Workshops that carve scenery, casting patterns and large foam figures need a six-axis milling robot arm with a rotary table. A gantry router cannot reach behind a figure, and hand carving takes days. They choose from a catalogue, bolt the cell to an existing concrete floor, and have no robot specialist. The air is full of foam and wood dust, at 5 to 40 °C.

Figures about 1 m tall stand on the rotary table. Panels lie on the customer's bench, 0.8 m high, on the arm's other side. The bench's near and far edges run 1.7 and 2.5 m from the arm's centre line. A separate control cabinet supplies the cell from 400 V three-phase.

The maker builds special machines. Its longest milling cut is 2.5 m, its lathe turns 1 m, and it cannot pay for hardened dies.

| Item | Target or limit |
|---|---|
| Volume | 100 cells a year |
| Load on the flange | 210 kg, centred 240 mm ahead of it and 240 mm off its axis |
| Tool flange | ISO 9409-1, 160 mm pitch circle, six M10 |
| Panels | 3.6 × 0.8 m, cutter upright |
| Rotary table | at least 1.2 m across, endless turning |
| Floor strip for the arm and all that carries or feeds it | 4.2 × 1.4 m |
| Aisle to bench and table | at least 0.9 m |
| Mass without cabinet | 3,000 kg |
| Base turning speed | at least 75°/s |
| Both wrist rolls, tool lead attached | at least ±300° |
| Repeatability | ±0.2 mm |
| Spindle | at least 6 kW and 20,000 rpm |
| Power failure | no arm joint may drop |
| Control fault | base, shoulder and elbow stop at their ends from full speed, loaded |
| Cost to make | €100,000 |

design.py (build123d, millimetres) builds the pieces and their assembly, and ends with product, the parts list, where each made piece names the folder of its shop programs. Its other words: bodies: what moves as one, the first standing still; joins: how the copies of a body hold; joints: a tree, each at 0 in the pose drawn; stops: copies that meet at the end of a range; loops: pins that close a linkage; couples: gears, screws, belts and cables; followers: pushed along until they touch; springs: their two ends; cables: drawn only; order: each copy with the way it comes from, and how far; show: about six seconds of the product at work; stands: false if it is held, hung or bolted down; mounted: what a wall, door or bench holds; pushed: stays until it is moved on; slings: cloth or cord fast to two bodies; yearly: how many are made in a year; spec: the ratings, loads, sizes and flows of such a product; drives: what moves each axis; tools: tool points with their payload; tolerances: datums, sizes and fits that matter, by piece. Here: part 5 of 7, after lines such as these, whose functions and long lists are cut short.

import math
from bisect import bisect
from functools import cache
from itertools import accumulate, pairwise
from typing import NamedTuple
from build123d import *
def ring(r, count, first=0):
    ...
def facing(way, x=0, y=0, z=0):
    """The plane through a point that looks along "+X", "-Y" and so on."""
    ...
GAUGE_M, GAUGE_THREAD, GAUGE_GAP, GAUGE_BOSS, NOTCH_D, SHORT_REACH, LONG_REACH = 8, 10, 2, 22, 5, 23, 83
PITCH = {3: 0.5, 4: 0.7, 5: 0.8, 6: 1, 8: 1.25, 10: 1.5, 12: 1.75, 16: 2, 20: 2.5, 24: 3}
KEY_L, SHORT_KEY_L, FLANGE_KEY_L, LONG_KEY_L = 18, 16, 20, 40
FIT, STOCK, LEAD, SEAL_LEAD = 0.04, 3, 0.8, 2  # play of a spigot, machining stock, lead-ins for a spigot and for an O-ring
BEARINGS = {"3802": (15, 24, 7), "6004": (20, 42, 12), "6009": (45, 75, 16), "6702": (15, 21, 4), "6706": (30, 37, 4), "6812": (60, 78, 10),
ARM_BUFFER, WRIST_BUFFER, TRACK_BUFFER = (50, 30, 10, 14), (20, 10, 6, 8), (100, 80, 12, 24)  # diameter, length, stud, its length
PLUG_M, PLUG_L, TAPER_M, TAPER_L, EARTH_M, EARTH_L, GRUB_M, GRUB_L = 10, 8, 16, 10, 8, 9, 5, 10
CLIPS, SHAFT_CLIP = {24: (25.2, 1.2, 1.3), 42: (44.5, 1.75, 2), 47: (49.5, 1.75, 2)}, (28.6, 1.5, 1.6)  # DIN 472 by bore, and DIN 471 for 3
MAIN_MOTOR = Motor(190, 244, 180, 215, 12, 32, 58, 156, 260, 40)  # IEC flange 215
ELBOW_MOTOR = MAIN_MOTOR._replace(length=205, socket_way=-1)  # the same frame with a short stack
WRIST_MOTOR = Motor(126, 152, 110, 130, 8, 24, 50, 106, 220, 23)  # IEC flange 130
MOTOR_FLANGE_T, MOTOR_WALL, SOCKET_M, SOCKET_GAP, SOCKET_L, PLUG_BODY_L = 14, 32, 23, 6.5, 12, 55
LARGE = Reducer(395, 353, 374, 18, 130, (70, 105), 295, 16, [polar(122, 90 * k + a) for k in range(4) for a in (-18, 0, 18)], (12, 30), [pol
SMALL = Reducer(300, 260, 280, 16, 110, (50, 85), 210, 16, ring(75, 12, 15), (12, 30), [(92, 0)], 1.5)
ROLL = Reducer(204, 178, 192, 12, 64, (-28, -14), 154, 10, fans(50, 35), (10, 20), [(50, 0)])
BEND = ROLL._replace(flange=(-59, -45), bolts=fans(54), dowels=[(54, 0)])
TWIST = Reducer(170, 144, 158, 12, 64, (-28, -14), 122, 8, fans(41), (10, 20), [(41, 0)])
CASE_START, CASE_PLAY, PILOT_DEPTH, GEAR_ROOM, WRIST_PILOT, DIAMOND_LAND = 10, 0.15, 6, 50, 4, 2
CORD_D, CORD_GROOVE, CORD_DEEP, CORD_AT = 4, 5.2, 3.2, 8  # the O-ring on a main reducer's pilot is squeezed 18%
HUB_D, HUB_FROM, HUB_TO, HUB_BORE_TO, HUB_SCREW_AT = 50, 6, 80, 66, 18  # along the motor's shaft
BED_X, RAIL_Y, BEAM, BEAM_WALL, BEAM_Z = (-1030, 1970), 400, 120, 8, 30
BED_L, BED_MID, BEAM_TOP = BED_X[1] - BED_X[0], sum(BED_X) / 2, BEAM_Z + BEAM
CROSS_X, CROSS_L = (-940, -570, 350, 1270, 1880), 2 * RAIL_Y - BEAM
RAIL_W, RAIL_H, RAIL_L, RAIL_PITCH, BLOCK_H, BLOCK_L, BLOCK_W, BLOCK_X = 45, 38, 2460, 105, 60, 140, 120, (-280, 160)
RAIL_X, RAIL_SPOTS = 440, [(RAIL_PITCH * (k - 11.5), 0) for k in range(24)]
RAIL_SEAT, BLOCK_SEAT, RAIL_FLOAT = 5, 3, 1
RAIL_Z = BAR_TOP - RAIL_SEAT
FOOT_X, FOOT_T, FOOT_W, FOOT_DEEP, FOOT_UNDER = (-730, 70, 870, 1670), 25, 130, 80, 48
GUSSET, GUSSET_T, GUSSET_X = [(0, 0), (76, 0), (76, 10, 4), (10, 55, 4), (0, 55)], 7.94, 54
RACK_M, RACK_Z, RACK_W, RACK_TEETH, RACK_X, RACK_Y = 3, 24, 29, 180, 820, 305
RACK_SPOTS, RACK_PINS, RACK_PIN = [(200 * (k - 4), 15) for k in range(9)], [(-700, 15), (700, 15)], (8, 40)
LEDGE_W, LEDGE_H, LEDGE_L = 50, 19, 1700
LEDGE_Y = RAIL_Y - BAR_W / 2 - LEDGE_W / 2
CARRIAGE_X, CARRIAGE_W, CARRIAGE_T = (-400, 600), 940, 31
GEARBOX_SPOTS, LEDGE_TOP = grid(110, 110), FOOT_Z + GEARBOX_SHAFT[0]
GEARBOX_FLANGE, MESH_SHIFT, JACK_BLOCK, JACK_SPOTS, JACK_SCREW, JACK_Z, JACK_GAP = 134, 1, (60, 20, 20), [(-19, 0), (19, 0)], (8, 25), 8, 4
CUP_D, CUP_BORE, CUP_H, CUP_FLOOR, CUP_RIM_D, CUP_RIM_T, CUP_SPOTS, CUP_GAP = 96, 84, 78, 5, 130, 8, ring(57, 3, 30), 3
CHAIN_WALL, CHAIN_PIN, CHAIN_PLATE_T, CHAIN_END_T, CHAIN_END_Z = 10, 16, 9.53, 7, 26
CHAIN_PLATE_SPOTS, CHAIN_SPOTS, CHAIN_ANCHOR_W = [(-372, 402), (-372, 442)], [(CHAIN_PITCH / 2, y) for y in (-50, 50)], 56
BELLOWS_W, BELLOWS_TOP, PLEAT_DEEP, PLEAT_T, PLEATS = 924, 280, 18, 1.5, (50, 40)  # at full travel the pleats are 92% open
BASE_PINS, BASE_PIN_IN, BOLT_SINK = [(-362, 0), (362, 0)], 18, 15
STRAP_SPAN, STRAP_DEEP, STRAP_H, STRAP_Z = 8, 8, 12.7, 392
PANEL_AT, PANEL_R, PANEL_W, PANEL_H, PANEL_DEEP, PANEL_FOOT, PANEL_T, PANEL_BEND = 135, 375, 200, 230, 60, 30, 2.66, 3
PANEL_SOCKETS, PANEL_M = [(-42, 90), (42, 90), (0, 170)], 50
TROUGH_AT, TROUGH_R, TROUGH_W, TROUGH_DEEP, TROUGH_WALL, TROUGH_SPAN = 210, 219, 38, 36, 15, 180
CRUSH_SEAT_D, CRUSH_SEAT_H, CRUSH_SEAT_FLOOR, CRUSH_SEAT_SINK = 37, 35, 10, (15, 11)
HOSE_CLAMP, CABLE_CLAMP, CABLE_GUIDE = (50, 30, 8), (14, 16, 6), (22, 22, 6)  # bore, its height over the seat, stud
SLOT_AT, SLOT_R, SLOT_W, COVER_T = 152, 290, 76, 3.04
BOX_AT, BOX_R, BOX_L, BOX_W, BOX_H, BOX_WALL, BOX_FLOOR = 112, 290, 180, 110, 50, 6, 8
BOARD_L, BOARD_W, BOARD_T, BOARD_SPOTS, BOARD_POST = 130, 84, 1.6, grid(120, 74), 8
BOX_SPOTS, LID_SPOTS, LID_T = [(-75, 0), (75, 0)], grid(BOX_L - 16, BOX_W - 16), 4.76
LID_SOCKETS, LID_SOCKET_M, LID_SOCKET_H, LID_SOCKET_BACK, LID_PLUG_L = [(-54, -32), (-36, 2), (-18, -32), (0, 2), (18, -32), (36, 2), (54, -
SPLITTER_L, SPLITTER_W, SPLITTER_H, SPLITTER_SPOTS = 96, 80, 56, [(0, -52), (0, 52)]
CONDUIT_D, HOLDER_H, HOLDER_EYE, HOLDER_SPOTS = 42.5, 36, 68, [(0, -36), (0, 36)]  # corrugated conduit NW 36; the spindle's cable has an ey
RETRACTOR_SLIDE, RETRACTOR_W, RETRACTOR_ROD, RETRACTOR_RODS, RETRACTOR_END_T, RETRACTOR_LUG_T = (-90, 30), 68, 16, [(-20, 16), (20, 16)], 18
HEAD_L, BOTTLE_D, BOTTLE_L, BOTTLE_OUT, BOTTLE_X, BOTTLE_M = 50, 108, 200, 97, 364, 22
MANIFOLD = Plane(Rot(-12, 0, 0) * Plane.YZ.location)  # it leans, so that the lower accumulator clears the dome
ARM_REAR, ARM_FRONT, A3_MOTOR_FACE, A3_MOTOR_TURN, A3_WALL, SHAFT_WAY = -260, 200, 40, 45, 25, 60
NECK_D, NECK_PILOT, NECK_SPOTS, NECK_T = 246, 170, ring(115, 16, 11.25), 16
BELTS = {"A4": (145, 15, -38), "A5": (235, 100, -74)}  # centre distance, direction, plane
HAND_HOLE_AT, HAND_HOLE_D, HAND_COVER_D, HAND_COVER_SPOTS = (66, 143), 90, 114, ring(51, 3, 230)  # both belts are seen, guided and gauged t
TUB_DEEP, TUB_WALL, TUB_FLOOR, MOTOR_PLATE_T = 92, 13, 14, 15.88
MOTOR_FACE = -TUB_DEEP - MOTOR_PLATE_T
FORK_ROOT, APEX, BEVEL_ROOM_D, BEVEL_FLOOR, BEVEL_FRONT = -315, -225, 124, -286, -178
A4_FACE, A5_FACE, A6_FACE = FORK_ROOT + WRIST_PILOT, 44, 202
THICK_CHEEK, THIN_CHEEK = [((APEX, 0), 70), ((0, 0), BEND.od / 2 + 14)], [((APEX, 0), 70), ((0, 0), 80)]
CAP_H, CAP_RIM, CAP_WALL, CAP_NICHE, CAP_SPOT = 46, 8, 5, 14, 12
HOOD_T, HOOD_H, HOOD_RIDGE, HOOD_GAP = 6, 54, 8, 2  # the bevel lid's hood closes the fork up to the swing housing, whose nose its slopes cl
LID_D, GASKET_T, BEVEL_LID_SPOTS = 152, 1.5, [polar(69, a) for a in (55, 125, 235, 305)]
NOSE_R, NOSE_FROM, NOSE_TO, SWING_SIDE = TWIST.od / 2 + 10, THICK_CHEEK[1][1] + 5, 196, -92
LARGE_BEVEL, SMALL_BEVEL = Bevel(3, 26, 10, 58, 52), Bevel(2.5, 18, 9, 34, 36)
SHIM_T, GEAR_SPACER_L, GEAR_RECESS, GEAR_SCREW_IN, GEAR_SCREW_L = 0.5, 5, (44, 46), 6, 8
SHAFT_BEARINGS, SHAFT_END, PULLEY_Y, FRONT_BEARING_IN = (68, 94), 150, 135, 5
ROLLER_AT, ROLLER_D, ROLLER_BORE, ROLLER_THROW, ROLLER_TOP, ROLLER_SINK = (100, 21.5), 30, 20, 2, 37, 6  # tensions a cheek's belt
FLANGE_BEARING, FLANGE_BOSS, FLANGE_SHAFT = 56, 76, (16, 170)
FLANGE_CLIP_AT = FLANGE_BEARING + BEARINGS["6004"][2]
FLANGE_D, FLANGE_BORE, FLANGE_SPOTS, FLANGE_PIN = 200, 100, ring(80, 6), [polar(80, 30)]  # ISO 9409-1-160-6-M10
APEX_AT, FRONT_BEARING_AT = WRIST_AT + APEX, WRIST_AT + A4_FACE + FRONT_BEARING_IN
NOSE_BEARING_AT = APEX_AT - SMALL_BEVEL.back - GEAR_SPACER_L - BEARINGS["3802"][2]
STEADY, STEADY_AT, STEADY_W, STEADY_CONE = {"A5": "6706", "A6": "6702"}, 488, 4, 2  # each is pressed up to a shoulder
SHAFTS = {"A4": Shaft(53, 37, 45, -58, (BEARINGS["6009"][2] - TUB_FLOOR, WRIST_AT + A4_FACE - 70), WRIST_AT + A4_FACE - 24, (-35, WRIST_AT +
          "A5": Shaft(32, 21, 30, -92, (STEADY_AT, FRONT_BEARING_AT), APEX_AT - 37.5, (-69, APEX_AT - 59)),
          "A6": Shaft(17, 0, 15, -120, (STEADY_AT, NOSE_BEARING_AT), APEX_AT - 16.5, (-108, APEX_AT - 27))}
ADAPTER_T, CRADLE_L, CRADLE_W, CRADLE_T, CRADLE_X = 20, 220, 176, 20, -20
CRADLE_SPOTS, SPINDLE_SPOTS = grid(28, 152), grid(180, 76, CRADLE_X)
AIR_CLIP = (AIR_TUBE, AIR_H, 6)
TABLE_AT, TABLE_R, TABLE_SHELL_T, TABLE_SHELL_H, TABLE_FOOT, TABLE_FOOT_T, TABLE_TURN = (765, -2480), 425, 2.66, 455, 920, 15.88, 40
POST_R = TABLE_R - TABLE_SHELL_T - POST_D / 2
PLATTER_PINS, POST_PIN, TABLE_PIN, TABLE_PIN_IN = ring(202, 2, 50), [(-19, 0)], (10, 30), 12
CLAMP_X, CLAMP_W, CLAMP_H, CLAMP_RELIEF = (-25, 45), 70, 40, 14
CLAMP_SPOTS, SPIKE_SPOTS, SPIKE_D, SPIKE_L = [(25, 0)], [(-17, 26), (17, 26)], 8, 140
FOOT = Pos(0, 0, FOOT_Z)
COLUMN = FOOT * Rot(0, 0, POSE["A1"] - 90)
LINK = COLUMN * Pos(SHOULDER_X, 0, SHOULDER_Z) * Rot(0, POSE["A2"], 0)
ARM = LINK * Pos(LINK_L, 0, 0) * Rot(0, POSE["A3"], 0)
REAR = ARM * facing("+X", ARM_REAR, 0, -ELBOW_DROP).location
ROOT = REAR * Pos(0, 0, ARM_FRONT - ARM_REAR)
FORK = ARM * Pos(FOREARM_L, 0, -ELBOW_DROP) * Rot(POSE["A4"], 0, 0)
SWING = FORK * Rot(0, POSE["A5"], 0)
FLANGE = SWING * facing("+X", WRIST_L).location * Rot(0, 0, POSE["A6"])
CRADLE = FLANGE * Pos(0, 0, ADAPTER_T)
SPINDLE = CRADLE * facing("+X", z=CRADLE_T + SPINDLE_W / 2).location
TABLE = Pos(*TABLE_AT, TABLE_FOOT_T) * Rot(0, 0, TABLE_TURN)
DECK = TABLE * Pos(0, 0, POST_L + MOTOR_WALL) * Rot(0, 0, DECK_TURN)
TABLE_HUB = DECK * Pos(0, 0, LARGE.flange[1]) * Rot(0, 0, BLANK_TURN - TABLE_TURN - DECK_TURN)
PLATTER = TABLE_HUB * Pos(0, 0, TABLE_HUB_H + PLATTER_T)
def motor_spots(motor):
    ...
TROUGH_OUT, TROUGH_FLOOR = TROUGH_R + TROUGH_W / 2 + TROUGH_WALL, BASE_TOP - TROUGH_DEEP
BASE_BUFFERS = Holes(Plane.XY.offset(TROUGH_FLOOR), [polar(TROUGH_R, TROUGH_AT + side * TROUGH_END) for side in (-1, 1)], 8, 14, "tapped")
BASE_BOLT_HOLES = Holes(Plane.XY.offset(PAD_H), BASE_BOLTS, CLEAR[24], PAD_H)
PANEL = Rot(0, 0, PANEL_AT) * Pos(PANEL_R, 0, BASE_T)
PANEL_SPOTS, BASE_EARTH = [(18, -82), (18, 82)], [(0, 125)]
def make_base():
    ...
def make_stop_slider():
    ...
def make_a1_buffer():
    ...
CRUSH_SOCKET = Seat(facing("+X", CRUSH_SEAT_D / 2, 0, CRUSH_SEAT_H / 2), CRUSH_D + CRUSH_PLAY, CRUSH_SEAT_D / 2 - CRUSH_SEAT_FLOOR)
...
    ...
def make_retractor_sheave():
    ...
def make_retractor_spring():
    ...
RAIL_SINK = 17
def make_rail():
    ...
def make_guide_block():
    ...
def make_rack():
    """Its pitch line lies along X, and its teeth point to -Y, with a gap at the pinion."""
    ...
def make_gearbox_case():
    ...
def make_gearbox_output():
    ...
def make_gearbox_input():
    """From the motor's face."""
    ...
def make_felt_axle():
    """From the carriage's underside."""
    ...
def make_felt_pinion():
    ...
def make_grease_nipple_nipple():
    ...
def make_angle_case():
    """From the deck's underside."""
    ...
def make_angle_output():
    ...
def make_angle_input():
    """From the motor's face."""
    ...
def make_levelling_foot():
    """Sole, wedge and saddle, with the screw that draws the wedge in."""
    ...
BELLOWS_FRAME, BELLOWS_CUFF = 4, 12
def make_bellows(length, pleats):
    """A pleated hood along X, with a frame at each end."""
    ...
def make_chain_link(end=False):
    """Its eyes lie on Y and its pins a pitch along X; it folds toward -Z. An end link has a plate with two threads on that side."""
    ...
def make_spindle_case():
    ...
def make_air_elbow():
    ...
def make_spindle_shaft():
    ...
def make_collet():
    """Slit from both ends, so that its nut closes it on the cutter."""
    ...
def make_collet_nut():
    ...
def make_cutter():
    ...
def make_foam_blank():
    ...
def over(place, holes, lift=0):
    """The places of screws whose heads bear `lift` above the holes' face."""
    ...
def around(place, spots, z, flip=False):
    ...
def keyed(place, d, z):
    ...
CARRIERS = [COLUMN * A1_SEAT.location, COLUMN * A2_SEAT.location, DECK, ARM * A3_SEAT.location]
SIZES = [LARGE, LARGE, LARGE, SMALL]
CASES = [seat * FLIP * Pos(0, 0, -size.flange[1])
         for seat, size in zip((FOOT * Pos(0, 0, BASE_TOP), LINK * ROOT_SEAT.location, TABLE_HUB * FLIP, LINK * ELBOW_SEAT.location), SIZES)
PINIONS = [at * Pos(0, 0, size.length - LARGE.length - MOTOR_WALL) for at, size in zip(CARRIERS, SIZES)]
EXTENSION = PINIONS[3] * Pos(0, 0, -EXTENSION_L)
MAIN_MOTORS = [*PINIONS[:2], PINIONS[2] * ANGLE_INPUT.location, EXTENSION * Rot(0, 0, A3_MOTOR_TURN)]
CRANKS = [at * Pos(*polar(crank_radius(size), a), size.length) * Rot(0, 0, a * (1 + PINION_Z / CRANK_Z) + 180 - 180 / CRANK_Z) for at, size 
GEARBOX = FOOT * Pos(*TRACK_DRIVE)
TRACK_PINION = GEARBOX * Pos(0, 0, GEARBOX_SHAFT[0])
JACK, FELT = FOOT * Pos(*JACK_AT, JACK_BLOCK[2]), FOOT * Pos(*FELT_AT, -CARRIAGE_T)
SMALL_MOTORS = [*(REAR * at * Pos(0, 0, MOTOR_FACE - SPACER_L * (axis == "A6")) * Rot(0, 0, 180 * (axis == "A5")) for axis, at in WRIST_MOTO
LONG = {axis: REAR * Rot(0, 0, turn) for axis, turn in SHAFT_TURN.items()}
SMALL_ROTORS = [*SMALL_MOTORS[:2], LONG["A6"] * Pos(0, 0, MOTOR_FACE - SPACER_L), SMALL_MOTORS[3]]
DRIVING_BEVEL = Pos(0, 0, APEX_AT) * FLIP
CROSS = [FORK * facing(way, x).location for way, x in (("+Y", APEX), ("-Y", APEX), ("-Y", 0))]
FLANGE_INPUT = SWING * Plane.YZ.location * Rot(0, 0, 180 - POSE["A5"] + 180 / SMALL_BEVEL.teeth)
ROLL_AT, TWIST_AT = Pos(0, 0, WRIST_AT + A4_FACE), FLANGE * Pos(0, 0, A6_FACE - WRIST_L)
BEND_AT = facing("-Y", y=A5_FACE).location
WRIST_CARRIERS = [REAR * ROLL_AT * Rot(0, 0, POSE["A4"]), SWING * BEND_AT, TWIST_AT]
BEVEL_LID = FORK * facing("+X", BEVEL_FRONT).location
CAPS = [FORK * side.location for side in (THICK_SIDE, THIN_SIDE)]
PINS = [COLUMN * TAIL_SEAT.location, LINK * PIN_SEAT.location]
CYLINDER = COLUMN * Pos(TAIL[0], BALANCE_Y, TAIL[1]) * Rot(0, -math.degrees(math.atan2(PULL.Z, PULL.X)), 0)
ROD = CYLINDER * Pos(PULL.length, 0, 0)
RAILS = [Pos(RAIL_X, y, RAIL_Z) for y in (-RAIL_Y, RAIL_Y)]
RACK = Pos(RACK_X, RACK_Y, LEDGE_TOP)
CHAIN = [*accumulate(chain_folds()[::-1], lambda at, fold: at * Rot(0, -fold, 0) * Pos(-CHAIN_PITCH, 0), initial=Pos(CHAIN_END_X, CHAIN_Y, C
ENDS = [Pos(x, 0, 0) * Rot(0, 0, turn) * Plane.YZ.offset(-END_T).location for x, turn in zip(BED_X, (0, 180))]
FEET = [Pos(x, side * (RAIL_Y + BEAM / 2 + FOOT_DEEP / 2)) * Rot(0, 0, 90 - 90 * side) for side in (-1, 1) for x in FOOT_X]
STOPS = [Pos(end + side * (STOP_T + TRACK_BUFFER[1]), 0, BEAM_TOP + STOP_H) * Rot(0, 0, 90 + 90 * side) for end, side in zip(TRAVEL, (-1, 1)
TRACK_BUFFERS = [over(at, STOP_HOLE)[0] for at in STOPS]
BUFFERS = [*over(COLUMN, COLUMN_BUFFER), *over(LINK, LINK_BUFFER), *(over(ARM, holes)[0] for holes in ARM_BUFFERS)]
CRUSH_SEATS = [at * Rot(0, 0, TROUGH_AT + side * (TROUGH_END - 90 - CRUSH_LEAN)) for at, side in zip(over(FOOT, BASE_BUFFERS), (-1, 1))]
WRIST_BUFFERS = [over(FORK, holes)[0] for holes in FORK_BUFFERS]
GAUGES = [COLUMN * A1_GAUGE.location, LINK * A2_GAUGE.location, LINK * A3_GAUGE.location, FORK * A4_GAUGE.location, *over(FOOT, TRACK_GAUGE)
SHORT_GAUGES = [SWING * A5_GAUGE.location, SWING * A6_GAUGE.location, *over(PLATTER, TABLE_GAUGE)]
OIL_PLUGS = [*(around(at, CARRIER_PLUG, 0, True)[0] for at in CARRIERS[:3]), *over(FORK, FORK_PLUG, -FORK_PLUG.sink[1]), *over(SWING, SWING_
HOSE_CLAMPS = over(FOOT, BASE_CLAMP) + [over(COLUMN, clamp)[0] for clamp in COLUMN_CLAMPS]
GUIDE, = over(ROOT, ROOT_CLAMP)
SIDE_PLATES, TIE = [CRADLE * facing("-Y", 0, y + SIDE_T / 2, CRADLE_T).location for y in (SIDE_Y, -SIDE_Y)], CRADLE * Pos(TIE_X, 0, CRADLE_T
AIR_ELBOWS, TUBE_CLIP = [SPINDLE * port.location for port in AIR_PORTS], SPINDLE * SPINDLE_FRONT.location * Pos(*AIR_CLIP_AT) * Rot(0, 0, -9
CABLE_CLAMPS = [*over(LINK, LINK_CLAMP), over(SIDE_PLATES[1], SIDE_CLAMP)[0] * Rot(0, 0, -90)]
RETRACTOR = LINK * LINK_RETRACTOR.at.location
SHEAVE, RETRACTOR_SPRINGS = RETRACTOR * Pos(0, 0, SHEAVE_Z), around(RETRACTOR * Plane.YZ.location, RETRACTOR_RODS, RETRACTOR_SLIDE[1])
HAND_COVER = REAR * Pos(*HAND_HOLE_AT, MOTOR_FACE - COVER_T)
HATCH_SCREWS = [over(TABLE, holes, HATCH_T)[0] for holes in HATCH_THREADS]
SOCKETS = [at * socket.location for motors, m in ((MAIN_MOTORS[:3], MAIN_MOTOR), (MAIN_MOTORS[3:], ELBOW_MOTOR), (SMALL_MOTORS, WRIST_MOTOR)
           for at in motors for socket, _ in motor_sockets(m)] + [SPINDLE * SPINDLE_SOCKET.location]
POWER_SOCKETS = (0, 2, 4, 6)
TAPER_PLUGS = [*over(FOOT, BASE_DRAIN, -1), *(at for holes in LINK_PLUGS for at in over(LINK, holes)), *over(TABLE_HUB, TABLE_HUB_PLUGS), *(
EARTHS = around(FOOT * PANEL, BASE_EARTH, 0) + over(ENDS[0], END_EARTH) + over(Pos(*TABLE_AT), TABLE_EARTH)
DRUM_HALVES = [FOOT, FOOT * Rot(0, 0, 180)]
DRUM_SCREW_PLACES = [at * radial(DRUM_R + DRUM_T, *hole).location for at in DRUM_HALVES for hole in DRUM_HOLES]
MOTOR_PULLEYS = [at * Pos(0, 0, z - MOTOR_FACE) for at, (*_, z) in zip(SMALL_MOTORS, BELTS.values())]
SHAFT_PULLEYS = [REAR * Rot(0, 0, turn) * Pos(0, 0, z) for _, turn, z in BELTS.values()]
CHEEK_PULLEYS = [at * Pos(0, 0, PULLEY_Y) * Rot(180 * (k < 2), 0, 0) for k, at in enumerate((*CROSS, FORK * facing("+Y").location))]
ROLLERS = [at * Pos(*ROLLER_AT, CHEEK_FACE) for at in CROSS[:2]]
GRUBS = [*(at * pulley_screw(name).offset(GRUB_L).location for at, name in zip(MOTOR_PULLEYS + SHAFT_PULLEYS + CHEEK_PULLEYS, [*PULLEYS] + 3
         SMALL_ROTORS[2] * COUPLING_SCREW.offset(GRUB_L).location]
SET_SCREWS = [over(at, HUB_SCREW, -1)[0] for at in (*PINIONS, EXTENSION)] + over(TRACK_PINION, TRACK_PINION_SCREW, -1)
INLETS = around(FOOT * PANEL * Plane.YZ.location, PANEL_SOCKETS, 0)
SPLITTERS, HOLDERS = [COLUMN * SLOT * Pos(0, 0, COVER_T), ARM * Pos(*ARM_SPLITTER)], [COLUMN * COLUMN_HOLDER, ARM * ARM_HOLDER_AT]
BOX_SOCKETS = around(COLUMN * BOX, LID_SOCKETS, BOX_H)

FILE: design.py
BOX_PLUGS = [at * Pos(0, 0, LID_SOCKET_H) for at in BOX_SOCKETS]
POSTS = [TABLE * Rot(0, 0, turn) * Pos(POST_R, 0) for turn in range(0, 360, 90)]
CROSS_BEVELS = [*zip((*CROSS, FLANGE_INPUT), (LARGE_BEVEL, SMALL_BEVEL, SMALL_BEVEL, SMALL_BEVEL))]
GEAR_SCREWS = [at * gear_screw(bevel).offset(GEAR_SCREW_L).location for at, bevel in CROSS_BEVELS]
LONG_KEYS = [*(keyed(LONG[axis], s.journal, s.keys[0]) for axis, s in SHAFTS.items()), keyed(LONG["A4"], SHAFTS["A4"].journal, SHAFTS["A4"].keys[1]),
             *(keyed(at, 15, PULLEY_Y) for at in CROSS)]
SHORT_KEYS = [*(keyed(LONG[axis], SHAFTS[axis].journal, SHAFTS[axis].keys[1]) for axis in ("A5", "A6")), *(keyed(at, 15, cross_shaft_keys(bevel)[0][0]) for at, bevel in CROSS_BEVELS)]
BALLS_6004 = [*(at * Pos(0, 0, z) for at in CROSS for z in SHAFT_BEARINGS), FLANGE_INPUT * Pos(0, 0, FLANGE_BEARING)]
BALL_6009, BALL_6906, BALL_3802, BALL_STEADY = (REAR * Pos(0, 0, z) for z in (-TUB_FLOOR, FRONT_BEARING_AT, NOSE_BEARING_AT, STEADY_AT))
BALL_6812, FRONT_SHIM_AT = CROSS[2] * Pos(0, 0, -SWING_SIDE - BEARINGS["6812"][2]), FRONT_BEARING_AT + BEARINGS["6906"][2]

if __name__ == "__main__":
    screw, rings = make_cap_screw, {name: make_bearing_rings(name) for name in BEARINGS}

    def copies(piece, places):
        return [at * piece for at in places]

    assembly = Compound(children=[
        *copies(make_side_beam(), [Pos(BED_MID, y, BEAM_Z + BEAM / 2) for y in (-RAIL_Y, RAIL_Y)]),  # Side beam
        *copies(make_cross_beam(), [Pos(x, 0, BEAM_Z + BEAM / 2) * Rot(0, 0, 90) for x in CROSS_X]),  # Cross beam
        RAILS[0] * Pos(0, 0, RAIL_SEAT) * make_floating_rail_bar(),  # Floating rail bar-1
        RAILS[1] * Pos(0, 0, RAIL_SEAT) * make_rail_bar(),  # Rail bar-1
        Pos(RACK_X, LEDGE_Y, LEDGE_TOP) * make_rack_ledge(),  # Rack ledge-1
        *copies(make_end_plate(), ENDS),  # End plate
        *copies(make_stop_post(), STOPS),  # Stop post
        *copies(make_foot_bracket(), [at * Pos(0, 0, FOOT_UNDER + FOOT_T) for at in FEET]),  # Foot bracket
        *copies(make_foot_gusset(), [at * facing("+X", x - GUSSET_T / 2, -FOOT_DEEP / 2, FOOT_UNDER + FOOT_T).location for at in FEET for x in (-GUSSET_X, GUSSET_X)]),  # Foot gusset
        *copies(make_levelling_foot(), FEET),  # Levelling foot
        *copies(make_nut(20, 30, 18), [at * Pos(0, 0, FOOT_UNDER + FOOT_T) for at in FEET]),  # Foot nut
        *copies(make_rail(), RAILS),  # Rail
        *copies(make_guide_block(), [at * Pos(0, 0, RAIL_Z) for at in BLOCKS]),  # Guide block
        *copies(screw(12, 45), [p for at in RAILS for p in around(at, RAIL_SPOTS, RAIL_H - RAIL_SINK)]),  # Rail screw
        RACK * make_rack(),  # Rack-1
        *copies(screw(8, 35), around(RACK, RACK_SPOTS, RACK_W - 9)),  # Rack screw
        *copies(make_dowel(*RACK_PIN), around(RACK, RACK_PINS, -LEDGE_H)),  # Rack pin
        *copies(make_buffer(*TRACK_BUFFER), TRACK_BUFFERS),  # Track buffer
        *copies(make_buffer(*ARM_BUFFER), BUFFERS),  # Buffer
        *copies(make_earth_stud(), EARTHS),  # Earth stud
        FOOT * make_carriage(),  # Carriage-1
        FOOT * Pos(0, 0, -CARRIAGE_T) * make_stop_dog(),  # Stop dog-1
        *copies(screw(12, 30), over(FOOT, CARRIAGE_SUNK, -CARRIAGE_SUNK.sink[1])),  # Carriage screw
        GEARBOX * make_gearbox_case(),  # Track gearbox case-1
        GEARBOX * make_gearbox_output(),  # Track gearbox output-1
        SMALL_MOTORS[3] * make_gearbox_input(),  # Track gearbox input-1
        *copies(make_washer_screw("Gearbox screw"), around(GEARBOX, GEARBOX_SPOTS, 12)),  # Gearbox screw
        JACK * make_jack_block(),  # Jack block-1
        *copies(screw(8, 35), over(JACK, JACK_HOLES[0])),  # Jack block screw
        over(JACK, JACK_HOLES[1], JACK_SCREW[1] - JACK_BLOCK[1] - JACK_GAP)[0] * make_set_screw(*JACK_SCREW),  # Jack screw-1
        FELT * make_felt_axle(),  # Felt pinion axle-1
        FELT * make_felt_pinion(),  # Felt pinion-1
        *copies(make_grease_nipple_nipple(), over(FOOT, CARRIAGE_GREASE[2])),  # Grease nipple
        TRACK_PINION * make_track_pinion(),  # Track pinion-1
        GEARBOX * Pos(0, 0, -CARRIAGE_T) * make_pinion_guard(),  # Pinion guard-1
        *copies(screw(5, 16), around(GEARBOX, CUP_SPOTS, -CARRIAGE_T - CUP_RIM_T, True)),  # Pinion guard screw
        Pos(BED_X[0], 0) * make_bellows(CARRIAGE_X[0] - BED_X[0], PLEATS[0]),  # Left bellows-1
        Pos(CARRIAGE_X[1], 0) * make_bellows(BED_X[1] - CARRIAGE_X[1], PLEATS[1]),  # Right bellows-1
        *copies(screw(5, 12), [p for at, holes in zip((*ENDS, FOOT, FOOT), (END_HOLES, END_HOLES, *CARRIAGE_EDGES)) for p in over(at, holes, BELLOWS_FRAME)]),  # Bellows screw
        FOOT * make_chain_bracket(),  # Chain bracket-1
        Pos(CHAIN[1].position) * Pos(0, 0, CHAIN_END_Z) * make_chain_anchor(),  # Chain anchor-1
        *copies(make_chain_link(), CHAIN[1:-1]),  # Drag chain
        *copies(make_chain_link(end=True), (CHAIN[0], CHAIN[-1])),  # Drag chain end
        *copies(screw(8, 25), around(FOOT, CHAIN_PLATE_SPOTS, CHAIN_PLATE_T)),  # Bracket screw
        *copies(screw(8, 16), [p for at in (CHAIN[0], CHAIN[-1]) for p in around(at, CHAIN_SPOTS, -CHAIN_END_Z - CHAIN_PLATE_T, True)]),  # Chain screw
        FOOT * make_base(),  # Base-1
        FOOT * Pos(*BASE_PINS[0], -BASE_PIN_IN) * make_dowel(20, 40),  # Base pin-1
        FOOT * Pos(*BASE_PINS[1]) * make_diamond_pin(20, 2 * BASE_PIN_IN),  # Base diamond pin-1
        *copies(make_hexagon_bolt(24, 90, 36, 15), over(FOOT, BASE_BOLT_HOLES, -BOLT_SINK)),  # Foot bolt
        FOOT * Rot(0, 0, TROUGH_AT) * Pos(0, 0, TROUGH_FLOOR) * make_stop_slider(),  # Stop slider-1
        *copies(make_buffer_seat(), CRUSH_SEATS),  # Buffer seat
        *copies(make_a1_buffer(), [at * CRUSH_SOCKET.at.offset(-CRUSH_SOCKET.depth).location for at in CRUSH_SEATS]),  # A1 buffer
        *copies(screw(8, 35), over(FOOT, BASE_BUFFERS, CRUSH_SEAT_H - CRUSH_SEAT_SINK[1])),  # Buffer seat screw
        *copies(make_pipe_clamp(*HOSE_CLAMP), HOSE_CLAMPS),  # Hose clamp
        DRUM_HALVES[0] * make_rear_drum_guard(),  # Rear drum guard-1
        DRUM_HALVES[1] * make_front_drum_guard(),  # Front drum guard-1
        *copies(make_guard_strap(), [at * Pos(0, 0, STRAP_Z - STRAP_H / 2) for at in DRUM_HALVES]),  # Guard strap
        *copies(screw(6, 12), DRUM_SCREW_PLACES + [p for at in POSTS for p in over(at, POST_HOLES[1], TABLE_SHELL_T)]),  # Guard screw
        FOOT * PANEL * make_connector_panel(),  # Connector panel-1
        *copies(screw(8, 16), around(FOOT * PANEL, PANEL_SPOTS, PANEL_T)),  # Panel screw
        *copies(make_panel_socket(), INLETS),  # Panel socket
        *copies(make_nut(PANEL_M, 60, 6), [at * Pos(0, 0, -PANEL_T - 6) for at in INLETS]),  # Socket nut
        *copies(make_plug(PANEL_M), [at * Pos(0, 0, SOCKET_COLLAR) for at in INLETS]),  # Supply plug
        COLUMN * make_column(),  # Column-1
        LINK * make_link(),  # Link-1
        ARM * make_arm_housing(),  # Arm housing-1

        *copies(make_reducer_case(LARGE), CASES[:3]),  # Large reducer case
        *copies(make_reducer_carrier(LARGE), CARRIERS[:3]),  # Large reducer carrier
        *copies(make_main_bearing(LARGE), [at * Pos(0, 0, z) for at in CASES[:3] for z in main_bearings(LARGE)]),  # Large main bearing
        *copies(make_cycloid_disc(LARGE), [at * Pos(0, 0, z) for at in CARRIERS[:3] for z in cycloid_discs(LARGE)]),  # Large cycloid disc
        *copies(make_lip_seal(LARGE.carrier - FIT, LARGE.carrier + 24, SEAL_W, SEAL_LIP), [at * Pos(0, 0, CASE_START) for at in CASES[:3]]),  # Large main seal
        *copies(make_o_ring(LARGE), [at * Pos(0, 0, LARGE.flange[1] + CORD_AT) for at in CASES[:3]]),  # Large pilot seal
        CASES[3] * Pos(0, 0, SMALL.flange[1] + CORD_AT) * make_o_ring(SMALL),  # Elbow pilot seal-1
        CASES[3] * make_reducer_case(SMALL),  # Elbow reducer case-1
        CARRIERS[3] * make_reducer_carrier(SMALL),  # Elbow reducer carrier-1
        *copies(make_main_bearing(SMALL), [CASES[3] * Pos(0, 0, z) for z in main_bearings(SMALL)]),  # Elbow main bearing
        *copies(make_cycloid_disc(SMALL), [CARRIERS[3] * Pos(0, 0, z) for z in cycloid_discs(SMALL)]),  # Elbow cycloid disc
        CASES[3] * Pos(0, 0, CASE_START) * make_lip_seal(SMALL.carrier - FIT, SMALL.carrier + 24, SEAL_W, SEAL_LIP),  # Elbow main seal-1
        *copies(make_crank(LARGE), CRANKS[:9]),  # Large reducer crank
        *copies(make_crank(SMALL), CRANKS[9:]),  # Elbow reducer crank
        *copies(make_lip_seal(HUB_D, INPUT_SEAL_D, SEAL_W), [at * Pos(0, 0, 1) for at in CARRIERS]),  # Input seal
        CARRIERS[3] * Pos(0, 0, PINION_BEARING_AT) * make_needle_bearing("HK5012"),  # Pinion bearing-1
        *copies(make_diamond_pin(*LARGE.dowel), [at * Pos(x, y) * Rot(0, 0, math.degrees(math.atan2(y, x))) for at, size in zip(CARRIERS, SIZES) for x, y in size.dowels]),  # Carrier pin
        *copies(screw(12, 55), [p for at, size in zip(CASES, SIZES) for p in around(at, ring(size.pcd / 2, size.screws), size.flange[0], True)]),  # Case screw
        *copies(screw(16, 60), [p for at in CARRIERS[:3] for p in around(at, LARGE.bolts, -MOTOR_WALL, True)]),  # Carrier screw
        *copies(make_washer_screw("Elbow carrier screw"), around(CARRIERS[3], SMALL.bolts, -A3_WALL, True)),  # Elbow carrier screw
        *copies(make_input_pinion(), PINIONS[:3]),  # Input pinion
        PINIONS[3] * make_elbow_pinion(),  # Elbow pinion-1
        EXTENSION * make_pinion_extension(),  # Pinion extension-1
        keyed(PINIONS[3], MAIN_MOTOR.shaft, MOTOR_KEY_AT) * make_key(MAIN_MOTOR.shaft, LONG_KEY_L),  # Extension key-1
        *copies(make_set_screw(8, 8), SET_SCREWS),  # Set screw
        *copies(make_motor_case(MAIN_MOTOR), MAIN_MOTORS[:3]),  # Main motor stator
        MAIN_MOTORS[3] * make_motor_case(ELBOW_MOTOR),  # Elbow motor stator-1
        *copies(make_motor_rotor(MAIN_MOTOR), MAIN_MOTORS[:3]),  # Main motor rotor
        EXTENSION * make_motor_rotor(ELBOW_MOTOR),  # Elbow motor rotor-1
        *copies(make_motor_brake(MAIN_MOTOR), MAIN_MOTORS[:3]),  # Main motor brake
        MAIN_MOTORS[3] * make_motor_brake(ELBOW_MOTOR),  # Elbow motor brake-1
        *copies(make_motor_resolver(MAIN_MOTOR), MAIN_MOTORS[:3]),  # Main motor resolver
        MAIN_MOTORS[3] * make_motor_resolver(ELBOW_MOTOR),  # Elbow motor resolver-1
        *copies(screw(12, 35), [p for at in MAIN_MOTORS for p in around(at, motor_spots(MAIN_MOTOR), -MOTOR_FLANGE_T, True)]),  # Main motor screw
        PINIONS[2] * make_angle_case(),  # Angle gearbox case-1
        PINIONS[2] * make_angle_output(),  # Angle gearbox output-1
        MAIN_MOTORS[2] * make_angle_input(),  # Angle gearbox input-1
        *copies(screw(12, 35), around(PINIONS[2], motor_spots(MAIN_MOTOR), -MOTOR_FLANGE_T, True)),  # Angle gearbox screw
        *copies(make_balancer_pin(), PINS),  # Balancer pin
        *copies(make_pin_keeper(), [at * Pos(0, 0, PIN_END) for at in PINS]),  # Pin keeper
        *copies(make_washer_screw("Keeper screw"), [at * Pos(0, 0, PIN_END + LID_T) for at in PINS]),  # Keeper screw
        CYLINDER * make_balancer_cylinder(),  # Balancer cylinder-1
        ROD * make_balancer_rod(),  # Balancer rod-1
        *copies(make_accumulator(), around(CYLINDER * MANIFOLD.location, [(0, -BOTTLE_OUT), (0, BOTTLE_OUT)], BOTTLE_X, True)),  # Accumulator
        COLUMN * SLOT * make_slot_cover(),  # Slot cover-1
        *copies(make_splitter(), SPLITTERS),  # Harness splitter
        *copies(make_conduit_holder(), HOLDERS),  # Conduit holder
        *copies(screw(6, 20), [p for places, spots in ((SPLITTERS, SPLITTER_SPOTS), (HOLDERS, HOLDER_SPOTS), ([COLUMN * BOX], BOX_SPOTS)) for at in places for p in around(at, spots, 8)]),  # Harness screw
        COLUMN * BOX * make_resolver_box(),  # Resolver box-1
        COLUMN * BOX * Pos(0, 0, BOX_FLOOR + BOARD_POST) * make_resolver_board(),  # Resolver board-1
        *copies(screw(3, 8), over(COLUMN * BOX, BOX_POSTS, BOARD_T)),  # Board screw
        COLUMN * BOX * Pos(0, 0, BOX_H) * make_box_lid(),  # Box lid-1
        *copies(screw(5, 16), over(COLUMN * BOX, BOX_CORNERS, LID_T)),  # Box lid screw
        *copies(make_lid_socket(), BOX_SOCKETS),  # Lid socket
        *copies(make_nut(LID_SOCKET_M, 19, 3), [at * Pos(0, 0, LID_T) for at in BOX_SOCKETS]),  # Lid socket nut
        *copies(make_lid_plug(), BOX_PLUGS),  # Lid plug
        *copies(make_gauge_cartridge(LONG_REACH), GAUGES),  # Gauge cartridge
        *copies(make_gauge_cartridge(SHORT_REACH), SHORT_GAUGES),  # Short gauge cartridge
        *copies(make_pipe_clamp(*CABLE_CLAMP), CABLE_CLAMPS),  # Cable clamp
        GUIDE * make_cable_guide(*CABLE_GUIDE),  # Cable guide-1
        RETRACTOR * make_retractor_frame(),  # Retractor frame-1
        RETRACTOR * make_retractor_slide(),  # Retractor slide-1
        SHEAVE * make_retractor_sheave(),  # Retractor sheave-1
        *copies(make_retractor_spring(), RETRACTOR_SPRINGS),  # Retractor spring
        *copies(screw(6, 20), over(LINK, LINK_RETRACTOR, RETRACTOR_LUG_T)),  # Retractor screw
        *copies(make_oil_plug(), OIL_PLUGS),  # Oil plug
        *copies(make_set_screw(TAPER_M, TAPER_L), TAPER_PLUGS),  # Taper plug
        REAR * make_belt_housing(),  # Belt housing-1
        *copies(screw(8, 30), over(REAR, TUB_BACK[2])),  # Belt housing screw
        REAR * Pos(0, 0, MOTOR_FACE) * make_motor_plate(),  # Motor plate-1
        *copies(screw(6, 30), around(REAR, TUB_SPOTS, MOTOR_FACE, True)),  # Motor plate screw
        HAND_COVER * make_hand_hole_cover(),  # Hand hole cover-1
        *copies(screw(5, 12), around(HAND_COVER, HAND_COVER_SPOTS, 0, True)),  # Hand hole screw
        SMALL_MOTORS[2] * make_motor_spacer(),  # Motor spacer-1
        *copies(make_motor_case(WRIST_MOTOR), SMALL_MOTORS),  # Small motor stator
        *copies(make_motor_rotor(WRIST_MOTOR), SMALL_ROTORS),  # Small motor rotor
        *copies(make_motor_brake(WRIST_MOTOR), SMALL_MOTORS),  # Small motor brake
        *copies(make_motor_resolver(WRIST_MOTOR), SMALL_MOTORS),  # Small motor resolver
        *copies(screw(8, 25), around(SMALL_MOTORS[3], motor_spots(WRIST_MOTOR), -MOTOR_FLANGE_T, True)),  # Small motor screw
        *copies(make_washer_screw("Belt motor screw"), [p for at in SMALL_MOTORS[:2] for p in around(at, motor_spots(WRIST_MOTOR), -MOTOR_FLANGE_T, True)]),  # Belt motor screw
        *copies(screw(8, 90), around(SMALL_MOTORS[2], motor_spots(WRIST_MOTOR), -MOTOR_FLANGE_T, True)),  # Spacer screw
        *copies(make_plug(MAIN_MOTOR.power_socket), [SOCKETS[k] for k in POWER_SOCKETS]),  # Power plug
        *copies(make_plug(SOCKET_M), [at for k, at in enumerate(SOCKETS) if k not in POWER_SOCKETS]),  # Motor plug
        MOTOR_PULLEYS[0] * make_pulley("A4 motor pulley"),  # A4 motor pulley-1
        MOTOR_PULLEYS[1] * make_pulley("A5 motor pulley"),  # A5 motor pulley-1
        SHAFT_PULLEYS[0] * make_pulley("A4 shaft pulley"),  # A4 shaft pulley-1
        SHAFT_PULLEYS[1] * make_pulley("A5 shaft pulley"),  # A5 shaft pulley-1
        SHAFT_PULLEYS[0] * make_belt(BELTS["A4"][0]),  # A4 belt-1
        SHAFT_PULLEYS[1] * make_belt(BELTS["A5"][0]),  # A5 belt-1
        *copies(make_set_screw(GRUB_M, GRUB_L), GRUBS),  # Hub screw
        SMALL_ROTORS[2] * make_coupling(),  # Shaft coupling-1
        *copies(make_outer_shaft(), [LONG["A4"] * Pos(0, 0, min(tube_ends("A4", side))) for side in (-1, 1)]),  # Outer shaft
        LONG["A4"] * make_outer_shaft_stub(),  # Outer shaft stub-1
        LONG["A4"] * make_outer_shaft_sleeve(),  # Outer shaft sleeve-1
        LONG["A4"] * make_outer_shaft_nose(),  # Outer shaft nose-1
        *copies(make_middle_shaft(), [LONG["A5"] * Pos(0, 0, min(tube_ends("A5", side))) for side in (-1, 1)]),  # Middle shaft
        LONG["A5"] * make_middle_shaft_stub(),  # Middle shaft stub-1
        LONG["A5"] * make_middle_shaft_sleeve(),  # Middle shaft sleeve-1
        LONG["A5"] * make_middle_shaft_nose(),  # Middle shaft nose-1
        LONG["A6"] * make_inner_shaft(),  # Inner shaft-1
        BALL_STEADY * rings["6706"][0],  # Large steady bearing inner ring-1
        BALL_STEADY * rings["6706"][1],  # Large steady bearing outer ring-1
        BALL_STEADY * rings["6702"][0],  # Small steady bearing inner ring-1
        BALL_STEADY * rings["6702"][1],  # Small steady bearing outer ring-1
        REAR * Pos(0, 0, SHAFTS["A4"].start) * make_needle_bearing("HK3012"),  # Rear needle bearing-1
        BALL_3802 * rings["3802"][0],  # Nose bearing inner ring-1
        BALL_3802 * rings["3802"][1],  # Nose bearing outer ring-1
        REAR * Pos(0, 0, NOSE_CLIP_AT) * make_spiral_ring(24),  # Nose circlip-1
        REAR * Pos(0, 0, NOSE_CLIP_AT) * make_shim(15, 17.5, GEAR_SPACER_L),  # Gear spacer-1
        REAR * Pos(0, 0, APEX_AT - bevel_front(SMALL_BEVEL)) * make_washer_screw("Shaft end screw"),  # Shaft end screw-1
        BALL_6009 * rings["6009"][0],  # Rear bearing inner ring-1
        BALL_6009 * rings["6009"][1],  # Rear bearing outer ring-1
        REAR * TUB_INSIDE.location * make_bearing_retainer(),  # Bearing retainer-1
        *copies(screw(5, 12), over(REAR, RETAINER_HOLES, COVER_T)),  # Retainer screw
        BALL_6906 * Pos(0, 0, -CLIPS[47][1]) * make_circlip(47),  # Front circlip-1
        BALL_6906 * rings["6906"][0],  # Front bearing inner ring-1
        BALL_6906 * rings["6906"][1],  # Front bearing outer ring-1
        REAR * Pos(0, 0, FRONT_SHIM_AT) * make_shim(30, 35, SHIM_T),  # Front shim-1
        REAR * Pos(0, 0, SHAFT_CLIP_AT) * make_shaft_circlip(),  # Shaft circlip-1
        *copies(make_key(15, KEY_L), LONG_KEYS),  # Key
        *copies(make_key(15, SHORT_KEY_L), SHORT_KEYS),  # Short key
        keyed(FLANGE_INPUT, *FLANGE_SHAFT_KEYS[1][:2]) * make_key(20, FLANGE_KEY_L),  # Flange key-1
        ROOT * make_wrist_root(),  # Wrist root-1
        *copies(make_washer_screw("Wrist root screw"), around(ROOT, NECK_SPOTS, NECK_T)),  # Wrist root screw
        REAR * ROLL_AT * make_wrist_case(ROLL),  # A4 reducer case-1
        WRIST_CARRIERS[0] * make_wrist_carrier(ROLL),  # A4 reducer carrier-1
        LONG["A4"] * ROLL_AT * make_wrist_input(ROLL, SHAFTS["A4"].journal),  # A4 reducer input-1
        FORK * BEND_AT * make_wrist_case(BEND),  # A5 reducer case-1
        WRIST_CARRIERS[1] * make_wrist_carrier(BEND),  # A5 reducer carrier-1
        FORK * BEND_AT * make_wrist_input(BEND),  # A5 reducer input-1
        SWING * facing("+X", A6_FACE).location * make_wrist_case(TWIST),  # A6 reducer case-1
        WRIST_CARRIERS[2] * make_wrist_carrier(TWIST),  # A6 reducer carrier-1
        FLANGE_INPUT * Pos(0, 0, A6_FACE) * make_wrist_input(TWIST, 20),  # A6 reducer input-1
        *copies(screw(8, 30), over(ROOT, ROOT_NOSE[3], 14) + over(FORK, FORK_THICK[2], 14) + over(SWING, SWING_NOSE[3], 14)),  # Wrist case screw
        *copies(make_diamond_pin(*ROLL.dowel), [p for at, size in zip(WRIST_CARRIERS, (ROLL, BEND, TWIST)) for p in around(at, size.dowels, 0)]),  # Wrist pin
        FORK * make_wrist_fork(),  # Wrist fork-1
        *copies(make_buffer(*WRIST_BUFFER), WRIST_BUFFERS),  # Wrist buffer
        *copies(screw(10, 45), around(FORK * facing("+X").location, ROLL.bolts, BEVEL_FLOOR)),  # Fork screw
        LONG["A5"] * DRIVING_BEVEL * make_bevel_gear(LARGE_BEVEL, SHAFTS["A5"].journal, APEX_AT - FRONT_SHIM_AT - SHIM_T),  # A5 driving bevel-1
        CROSS[0] * make_bevel_gear(LARGE_BEVEL, 15),  # A5 driven bevel-1
        *copies(make_bevel_gear(SMALL_BEVEL, 15), [LONG["A6"] * DRIVING_BEVEL, *CROSS[1:], FLANGE_INPUT]),  # A6 bevel
        *copies(make_shim(15, 21, SHIM_T), [at * Pos(0, 0, bevel.back) for at, bevel in CROSS_BEVELS]),  # Gear shim
        *copies(make_set_screw(GRUB_M, GEAR_SCREW_L), GEAR_SCREWS),  # Gear screw
        CROSS[0] * make_short_cross_shaft(),  # Short cross shaft-1
        *copies(make_long_cross_shaft(), CROSS[1:]),  # Long cross shaft
        FLANGE_INPUT * make_flange_shaft(),  # Flange shaft-1
        *copies(rings["6004"][0], BALLS_6004),  # Shaft bearing inner ring
        *copies(rings["6004"][1], BALLS_6004),  # Shaft bearing outer ring
        *copies(make_circlip(42), [at * Pos(0, 0, CLIP_AT) for at in CROSS] + [FLANGE_INPUT * Pos(0, 0, FLANGE_CLIP_AT)]),  # Circlip
        *copies(make_pulley("Cheek pulley"), CHEEK_PULLEYS),  # Cheek pulley
        *copies(make_belt(-APEX, roller=True), [at * Pos(0, 0, PULLEY_Y) for at in CROSS[:2]]),  # Cheek belt
        *copies(make_roller_hub(), ROLLERS),  # Tension roller hub
        *copies(make_roller(), ROLLERS),  # Tension roller
        *copies(screw(6, 40), [at * Pos(-ROLLER_THROW, 0, ROLLER_TOP - ROLLER_SINK) for at in ROLLERS]),  # Roller screw
        BEVEL_LID * make_lid_gasket(),  # Lid gasket-1
        BEVEL_LID * Pos(0, 0, GASKET_T) * make_bevel_lid(),  # Bevel lid-1
        *copies(screw(5, 16), over(FORK, FORK_LID_HOLES, GASKET_T + HOOD_T)),  # Bevel lid screw
        CAPS[0] * make_wide_belt_cover(),  # Wide belt cover-1
        CAPS[1] * make_narrow_belt_cover(),  # Narrow belt cover-1
        *copies(screw(6, 16), [p for at, cheek in zip(CAPS, (THICK_CHEEK, THIN_CHEEK)) for p in around(at, cheek_spots(cheek), CAP_RIM)]),  # Cover screw
        CROSS[2] * make_trunnion(),  # Trunnion-1
        *copies(make_countersunk_screw(5, 16), over(CROSS[2], TRUNNION_HOLES)),  # Trunnion screw
        BALL_6812 * rings["6812"][0],  # Swing bearing inner ring-1
        BALL_6812 * rings["6812"][1],  # Swing bearing outer ring-1
        SWING * make_swing_housing(),  # Swing housing-1
        *copies(screw(10, 80), around(WRIST_CARRIERS[1], BEND.bolts, BEND_SINK - BEND.length, True)),  # Swing screw
        FLANGE * make_tool_flange(),  # Tool flange-1
        *copies(screw(8, 30), over(FLANGE, FLANGE_HOLES[0], -9)),  # Tool flange screw
        FLANGE * make_spindle_adapter(),  # Spindle adapter-1
        *copies(screw(10, 25), over(FLANGE, ADAPTER_HOLES[0], -11)),  # Adapter screw
        *copies(make_dowel(10, 24), around(FLANGE, FLANGE_PIN, -10) + around(CRADLE, CRADLE_PINS, -10)),  # Tool pin
        CRADLE * make_spindle_cradle(),  # Spindle cradle-1
        *copies(screw(10, 35), around(CRADLE, CRADLE_SPOTS, CRADLE_T)),  # Cradle screw
        SIDE_PLATES[0] * make_upper_side_plate(),  # Upper side plate-1
        SIDE_PLATES[1] * make_lower_side_plate(),  # Lower side plate-1

        *copies(screw(6, 20), over(CRADLE, CRADLE_HOLES[3], -CRADLE_HOLES[3].sink[1])),  # Side plate screw
        TIE * make_spindle_strap(),  # Spindle strap-1
        *copies(screw(6, 16), over(TIE, TIE_HOLES)),  # Strap screw
        *copies(make_air_elbow(), AIR_ELBOWS),  # Air elbow
        TUBE_CLIP * make_pipe_clamp(*AIR_CLIP),  # Tube clip-1
        SPINDLE * make_spindle_case(),  # Spindle case-1
        SPINDLE * make_spindle_shaft(),  # Spindle shaft-1
        *copies(screw(8, 25), over(CRADLE, CRADLE_HOLES[1], -9)),  # Spindle screw
        SPINDLE * make_collet(),  # Collet-1
        SPINDLE * make_collet_nut(),  # Collet nut-1
        SPINDLE * make_cutter(),  # Cutter-1
        Pos(*TABLE_AT) * make_table_foot(),  # Table foot-1
        *copies(make_table_post(), POSTS),  # Table post
        DECK * make_table_deck(),  # Table deck-1
        *copies(screw(16, 60), over(DECK, DECK_HOLES[2])),  # Deck screw
        *copies(make_dowel(*TABLE_PIN), [over(at, POST_HOLES[2], -TABLE_PIN_IN)[0] for at in POSTS] + over(TABLE_HUB, TABLE_HUB_HOLES[1], -TABLE_PIN_IN)),  # Table pin
        TABLE * make_table_shell(),  # Table shell-1
        TABLE * make_table_hatch(),  # Table hatch-1
        *copies(screw(5, 8), HATCH_SCREWS),  # Hatch screw
        TABLE * make_grommet(),  # Grommet-1
        TABLE_HUB * make_table_hub(),  # Table hub-1
        PLATTER * make_platter(),  # Platter-1
        *copies(screw(12, 35), over(PLATTER, PLATTER_HOLES[0])),  # Platter screw
        *copies(make_blank_clamp(), [PLATTER * at for at in CLAMPS]),  # Blank clamp
        *copies(screw(12, 55), over(PLATTER, PLATTER_HOLES[1], CLAMP_H)),  # Clamp screw
        PLATTER * make_foam_blank(),  # Foam blank-1
        *copies(make_hexagon_bolt(SPIKE_D, SPIKE_L, 13, 5.5), [p for at in CLAMPS for p in over(PLATTER * at, CLAMP_HOLES[1])]),  # Blank screw
    ])


# ======== The product
ORANGE, SLATE, BLACK, YELLOW = "#e8621a paint", "#33343c paint", "#141416 paint", "#e0a010 paint"
IRON, ALLOY, STEEL, SHAFT_STEEL, GEAR_STEEL, BAR_ALLOY = "ductile iron", "aluminium A356", "mild steel S235", "alloy steel 42CrMo4", "case-hardening steel 16MnCr5", "aluminium 6061-T6"


def made(material, finish, *names):
    return {name: {"folder": name.lower().replace(" ", "_"), "material": material, "finish": finish} for name in names}


def bought(title, material, finish, grams, **more):
    """The parts of one bought unit, with the grams of each."""
    return {name: {"bought": title, "material": material, "finish": finish, "grams": g, **more} for name, g in grams.items()}


def standard(title, *names):
    return {name: {"bought": title} for name in names}


def threads(d, z0, z1, at=Plane.XY, spots=((0, 0),), male=False, pitch=None):
    return [{"male": male, "d": d, "pitch": pitch or PITCH[d], "from": point(at.location, x, y, z0), "to": point(at.location, x, y, z1)} for x, y in spots]


def point(place, x=0, y=0, z=0):
    return list((place * Pos(x, y, z)).position)


def way(place, x=0, y=0, z=0):
    """A direction of a place; with none given, its Z."""
    return list(Vector(point(place, x, y, z if x or y or z else 1)) - place.position)


def n(piece, first=1, last=None):
    """The names of a piece's copies from first to last."""
    return [f"{piece}-{k}" for k in range(first, (last or first) + 1)]


def lot(piece, k, count):
    """The k-th set of so many copies."""
    return n(piece, (k - 1) * count + 1, k * count)


def firsts(*pieces):
    return [f"{piece}-1" for piece in pieces]


PIECES = {
    **made(STEEL, SLATE, "Side beam", "Cross beam", "Rail bar", "Floating rail bar", "Rack ledge", "End plate", "Stop post", "Foot bracket", "Foot gusset", "Stop dog", "Jack block",
           "Chain bracket", "Chain anchor", "Table foot", "Table post", "Table deck", "Platter"),
    **made("structural steel S355", SLATE, "Carriage"),
    **made(STEEL, YELLOW, "Table shell", "Table hatch"),
    **made(STEEL, BLACK, "Front drum guard", "Rear drum guard", "Guard strap", "Connector panel", "Slot cover"),
    **made(STEEL, ORANGE, "Motor plate", "Hand hole cover"),
    **made(STEEL, "zinc steel", "Pin keeper", "Bearing retainer"),
    **made(IRON, ORANGE, "Base", "Column", "Link", "Wrist fork"),
    **made(IRON, SLATE, "Table hub"),
    **made(ALLOY, ORANGE, "Arm housing", "Belt housing", "Wrist root", "Swing housing", "Wide belt cover", "Narrow belt cover", "Bevel lid"),  # the first four are heat treated to T6 before they are machined
    **made(ALLOY, BLACK, "Resolver box"),
    **made("aluminium 5052-H32", BLACK, "Box lid"),
    **made(GEAR_STEEL, "steel", "Input pinion", "Elbow pinion", "Track pinion", *(f"{name} shaft {part}" for name in ("Outer", "Middle") for part in ("stub", "sleeve", "nose"))),
    **made("structural steel S355", "steel", "Outer shaft", "Middle shaft"),
    **made(SHAFT_STEEL, "steel", "Pinion extension", "Inner shaft", "Short cross shaft", "Long cross shaft", "Flange shaft", "Balancer pin"),
    **made("steel C45", "blackened steel", "Tool flange", "Trunnion", "Stop slider"),
    **made("structural steel S355", "blackened steel", "A1 buffer", "Buffer seat"),
    **made(BAR_ALLOY, "aluminium", "Spindle adapter", "Spindle cradle", "Upper side plate", "Lower side plate", "Spindle strap", "Blank clamp", "Motor spacer", "Pinion guard"),
    **made("rubber NBR", "black rubber", "Lid gasket"),
    **made("FR4", "green plastic", "Resolver board"),
    **bought("cycloidal reducer size 700 with angular main bearings, 52 pins, 7000 N m, 17500 peak", "alloy steel", "grey steel",
             {"Large reducer case": 27000, "Large reducer carrier": 36000, "Large main bearing": 2400, "Large cycloid disc": 9000, "Large main seal": 120, "Large reducer crank": 2400}),
    **bought("cycloidal reducer size 430 with angular main bearings, 52 pins, 4300 N m, 10750 peak", "alloy steel", "grey steel",
             {"Elbow reducer case": 13500, "Elbow reducer carrier": 13000, "Elbow main bearing": 1700, "Elbow cycloid disc": 4200, "Elbow main seal": 90, "Elbow reducer crank": 1500}),
    **bought("cycloidal reducer, hollow, sealed, crossed rollers, 179 to 1, 1100 N m mean, 2750 to start and hold, 5500 peak; input bored to order, 45 H7 with keyway 5 JS9", "alloy steel", "grey steel",
             {"A4 reducer case": 2700, "A4 reducer carrier": 7600, "A4 reducer input": 650}),
    **bought("cycloidal reducer, sealed, crossed rollers, 159 to 1, 1100 N m mean, 2750 to start and hold, 5500 peak", "alloy steel", "grey steel",
             {"A5 reducer case": 2700, "A5 reducer carrier": 7300, "A5 reducer input": 1450}),
    **bought("cycloidal reducer, sealed, crossed rollers, 97 to 1, 560 N m mean, 1400 to start and hold, 2800 peak; input bore 20 H7 with keyway 6 JS9", "alloy steel", "grey steel",
             {"A6 reducer case": 2000, "A6 reducer carrier": 4400, "A6 reducer input": 1200}),
    **bought("AC servomotor 400 V 5 kW 3000 rpm, 36 N m at stall, 100 peak, with 24 V 60 N m spring brake and resolver", "steel", "#18181a paint",
             {"Main motor stator": 17500, "Main motor rotor": 7000, "Main motor brake": 2500, "Main motor resolver": 400}),
    **bought("AC servomotor 400 V 3.8 kW 3000 rpm, 25 N m at stall, 70 peak, with 24 V 40 N m spring brake and resolver", "steel", "#18181a paint",
             {"Elbow motor stator": 13000, "Elbow motor rotor": 4800, "Elbow motor brake": 2300, "Elbow motor resolver": 400}),
    **bought("AC servomotor 400 V 2.3 kW 3000 rpm, 11 N m at stall, 35 peak, with 24 V 22 N m spring brake and resolver", "steel", "#18181a paint",
             {"Small motor stator": 8800, "Small motor rotor": 2700, "Small motor brake": 1100, "Small motor resolver": 300}),
    **bought("planetary gearbox size 115, 16 to 1, 260 N m, 416 peak, slotted flange", "steel", "#18181a paint", {"Track gearbox case": 5500, "Track gearbox output": 1700, "Track gearbox input": 450}),
    **bought("spindle motor 380 V 7.5 kW 24000 rpm, ER32, fan cooled, with thermistor", "aluminium", "#2a2c30 paint", {"Spindle case": 17000, "Spindle shaft": 5000}),
    **bought("ER32 spring collet 16", "spring steel", "steel", {"Collet": 120}),
    **bought("ER32 collet nut M40x1.5", "steel", "blackened steel", {"Collet nut": 150}),
    **bought("ball-nose foam cutter 12 x 190, shank 16, solid carbide, balanced for 24000 rpm", "tungsten carbide", "steel", {"Cutter": 380}),
    **bought("hydraulic cylinder 63/32 x 310, eye ends with bushes for 50 mm pins, accumulator ports, 350 bar, with burst disc, gauge and bleed valve", "steel", BLACK,
             {"Balancer cylinder": 14000, "Balancer rod": 4600}),
    **bought("hydraulic diaphragm accumulator 1 l, 350 bar, M22x1.5", "steel", BLACK, {"Accumulator": 3600}),
    **bought("profile rail 45, 2460 long, with two flanged carriages, 78 kN, greased from above through an O-ring", "bearing steel", "steel", {"Rail": 25600, "Guide block": 2800}),
    **bought("gear rack module 3, 29 x 29, 180 teeth, hardened", "steel C45", "blackened steel", {"Rack": 9800}),
    **bought("felt lubricating pinion module 3, 20 teeth, on a hollow axle M10", "steel", "steel", {"Felt pinion axle": 85, "Felt pinion": 25}),
    **bought("grease nipple M6, DIN 71412 A, straight", "zinc steel", "zinc steel", {"Grease nipple": 3.1}),
    **bought("right-angle spiral bevel gearbox 1 to 1, sealed, 120 N m, 180 peak, both flanges IEC 215, shaft and bore 32", "cast iron", "#18181a paint",
             {"Angle gearbox case": 16000, "Angle gearbox output": 2000, "Angle gearbox input": 1500}),
    **bought("bolt-through wedge levelling mount 94 x 75 x 48, with anchor stud M20", "steel", "#3d6058 paint", {"Levelling foot": 2400}),
    **bought("way cover bellows, 50 pleats", "fabric", "black fabric", {"Left bellows": 2600}),
    **bought("way cover bellows, 40 pleats", "fabric", "black fabric", {"Right bellows": 2600}),
    **bought("drag chain 38 x 125, bend radius 125, 27 links and two end links with cable combs", "PA6-GF30", "black plastic", {"Drag chain": 115, "Drag chain end": 140}),
    **bought("polyurethane buffer 50 x 30, stud M10", "TPU", "black rubber", {"Buffer": 105}),
    **bought("polyurethane buffer 20 x 10, stud M6", "TPU", "black rubber", {"Wrist buffer": 8}),
    **bought("rubber buffer 100 x 80, stud M12, 800 J", "rubber", "black rubber", {"Track buffer": 900}),
    **bought("O-ring 345 x 4, fkm", "rubber FKM", "black rubber", {"Large pilot seal": 26}),
    **bought("O-ring 252 x 4, fkm", "rubber FKM", "black rubber", {"Elbow pilot seal": 19}),
    **bought("ball bearing 6706-2RS", "bearing steel", "steel", {"Large steady bearing inner ring": 3, "Large steady bearing outer ring": 5}),
    **bought("ball bearing 6702-2RS", "bearing steel", "steel", {"Small steady bearing inner ring": 1.5, "Small steady bearing outer ring": 2}),
    **bought("eccentric tension roller 30 x 25, sealed bearing", "steel", "steel", {"Tension roller hub": 90, "Tension roller": 75}),
    **bought("taper screw plug DIN906 M16x1.5", "steel", "blackened steel", {"Taper plug": 13}),
    **bought("earth stud M8 with ring terminal and nut", "brass", "brass", {"Earth stud": 28}),
    **bought("coach screw DIN571 8 x 140", "steel", "zinc steel", {"Blank screw": 49}),
    **bought("rotary shaft seal 50 x 72 x 8, type A, fkm", "rubber FKM", "black rubber", {"Input seal": 35}),
    **bought("magnetic screw plug M10 with sealing ring", "steel", "blackened steel", {"Oil plug": 11}),
    **bought("zeroing gauge cartridge M8, long pin", "steel", "steel", {"Gauge cartridge": 38}),
    **bought("zeroing gauge cartridge M8, short pin", "steel", "steel", {"Short gauge cartridge": 24}),
    **bought("lined pipe clamp 50, stud M8", "steel", "zinc steel", {"Hose clamp": 60}),
    **bought("push-in elbow M12x1.5 for 8 mm tube", "brass", "brass", {"Air elbow": 48}),
    **bought("lined tube clamp 8, stud M6", "steel", "zinc steel", {"Tube clip": 16}),
    **bought("lined cable clamp 14, stud M6", "steel", "blackened steel", {"Cable clamp": 18}),
    **bought("cable guide eye 22, polished, stud M6", "steel", "blackened steel", {"Cable guide": 40}),
    **bought("spring cable retractor for dress packs, cable 14, sheave 140 on ball bearings, pays out 920 at 27 to 60 N; two springs 0.072 N/mm, 1040 mm free", "aluminium", "#18181a paint",
             {"Retractor frame": 1600, "Retractor slide": 420, "Retractor sheave": 430, "Retractor spring": 115}),
    **bought("circular plug M23, keyed, 630 V 30 A", "zinc", "nickel", {"Motor plug": 110}),
    **bought("circular plug M40, keyed, 630 V 70 A", "zinc", "nickel", {"Power plug": 380}),
    **bought("circular plug M50, keyed, up to 36 poles, 630 V 70 A", "zinc", "#18181a paint", {"Supply plug": 520}),
    **bought("circular panel socket M50, keyed, up to 36 poles, 630 V 70 A", "zinc", "nickel", {"Panel socket": 340}),
    **bought("panel nut M50x1.5", "brass", "nickel", {"Socket nut": 43}),
    **bought("screened panel socket M12, 8 poles, keyed, rear mounting M16x1.5, with pigtail and board plug", "brass", "nickel", {"Lid socket": 24}),
    **bought("panel nut M16x1.5, with earthing teeth", "brass", "nickel", {"Lid socket nut": 3}),
    **bought("screened plug M12, 8 poles, keyed, moulded on its lead", "zinc", "nickel", {"Lid plug": 30}),
    **bought("three-way grommet with cord grip, for a 60 mm hole", "rubber", "black rubber", {"Grommet": 28}, flexible=True),
    **bought("harness distributor for conduit 36, potted", "PA6", "black plastic", {"Harness splitter": 550}),
    **bought("conduit holder 36 with ball swivel and cable eye", "PA6", "black plastic", {"Conduit holder": 60}),
    **bought("rigid keyed shaft coupling 24 to 15, tapped for a set screw", "steel", "blackened steel", {"Shaft coupling": 650}),
    **bought("timing pulley HTD 5M, 48 teeth, one flange, long hub, bore 24, keyway 8 JS9", "steel", "steel", {"A4 motor pulley": 1450}),
    **bought("timing pulley HTD 5M, 48 teeth, one flange, bore 24, keyway 8 JS9", "steel", "steel", {"A5 motor pulley": 1030}),
    **bought("timing pulley HTD 5M, 48 teeth, one flange, bored to order, 45 H7 with keyway 5 JS9", "steel", "steel", {"A4 shaft pulley": 620}),
    **bought("timing pulley HTD 5M, 48 teeth, one flange, bored to order, 30 H7 with keyway 5 JS9", "steel", "steel", {"A5 shaft pulley": 820}),
    **bought("timing pulley HTD 5M, 48 teeth, one flange, bore 15, keyway 5 JS9", "steel", "steel", {"Cheek pulley": 940}),
    **bought("timing belt round-tooth 5 mm, 25 wide, endless, 530 long, 106 teeth", "rubber", "black rubber", {"A4 belt": 45}, flexible=True),
    **bought("timing belt round-tooth 5 mm, 25 wide, endless, 710 long, 142 teeth", "rubber", "black rubber", {"A5 belt": 60}, flexible=True),
    **bought("timing belt round-tooth 5 mm, 25 wide, endless, 700 long, 140 teeth", "rubber", "black rubber", {"Cheek belt": 58}, flexible=True),
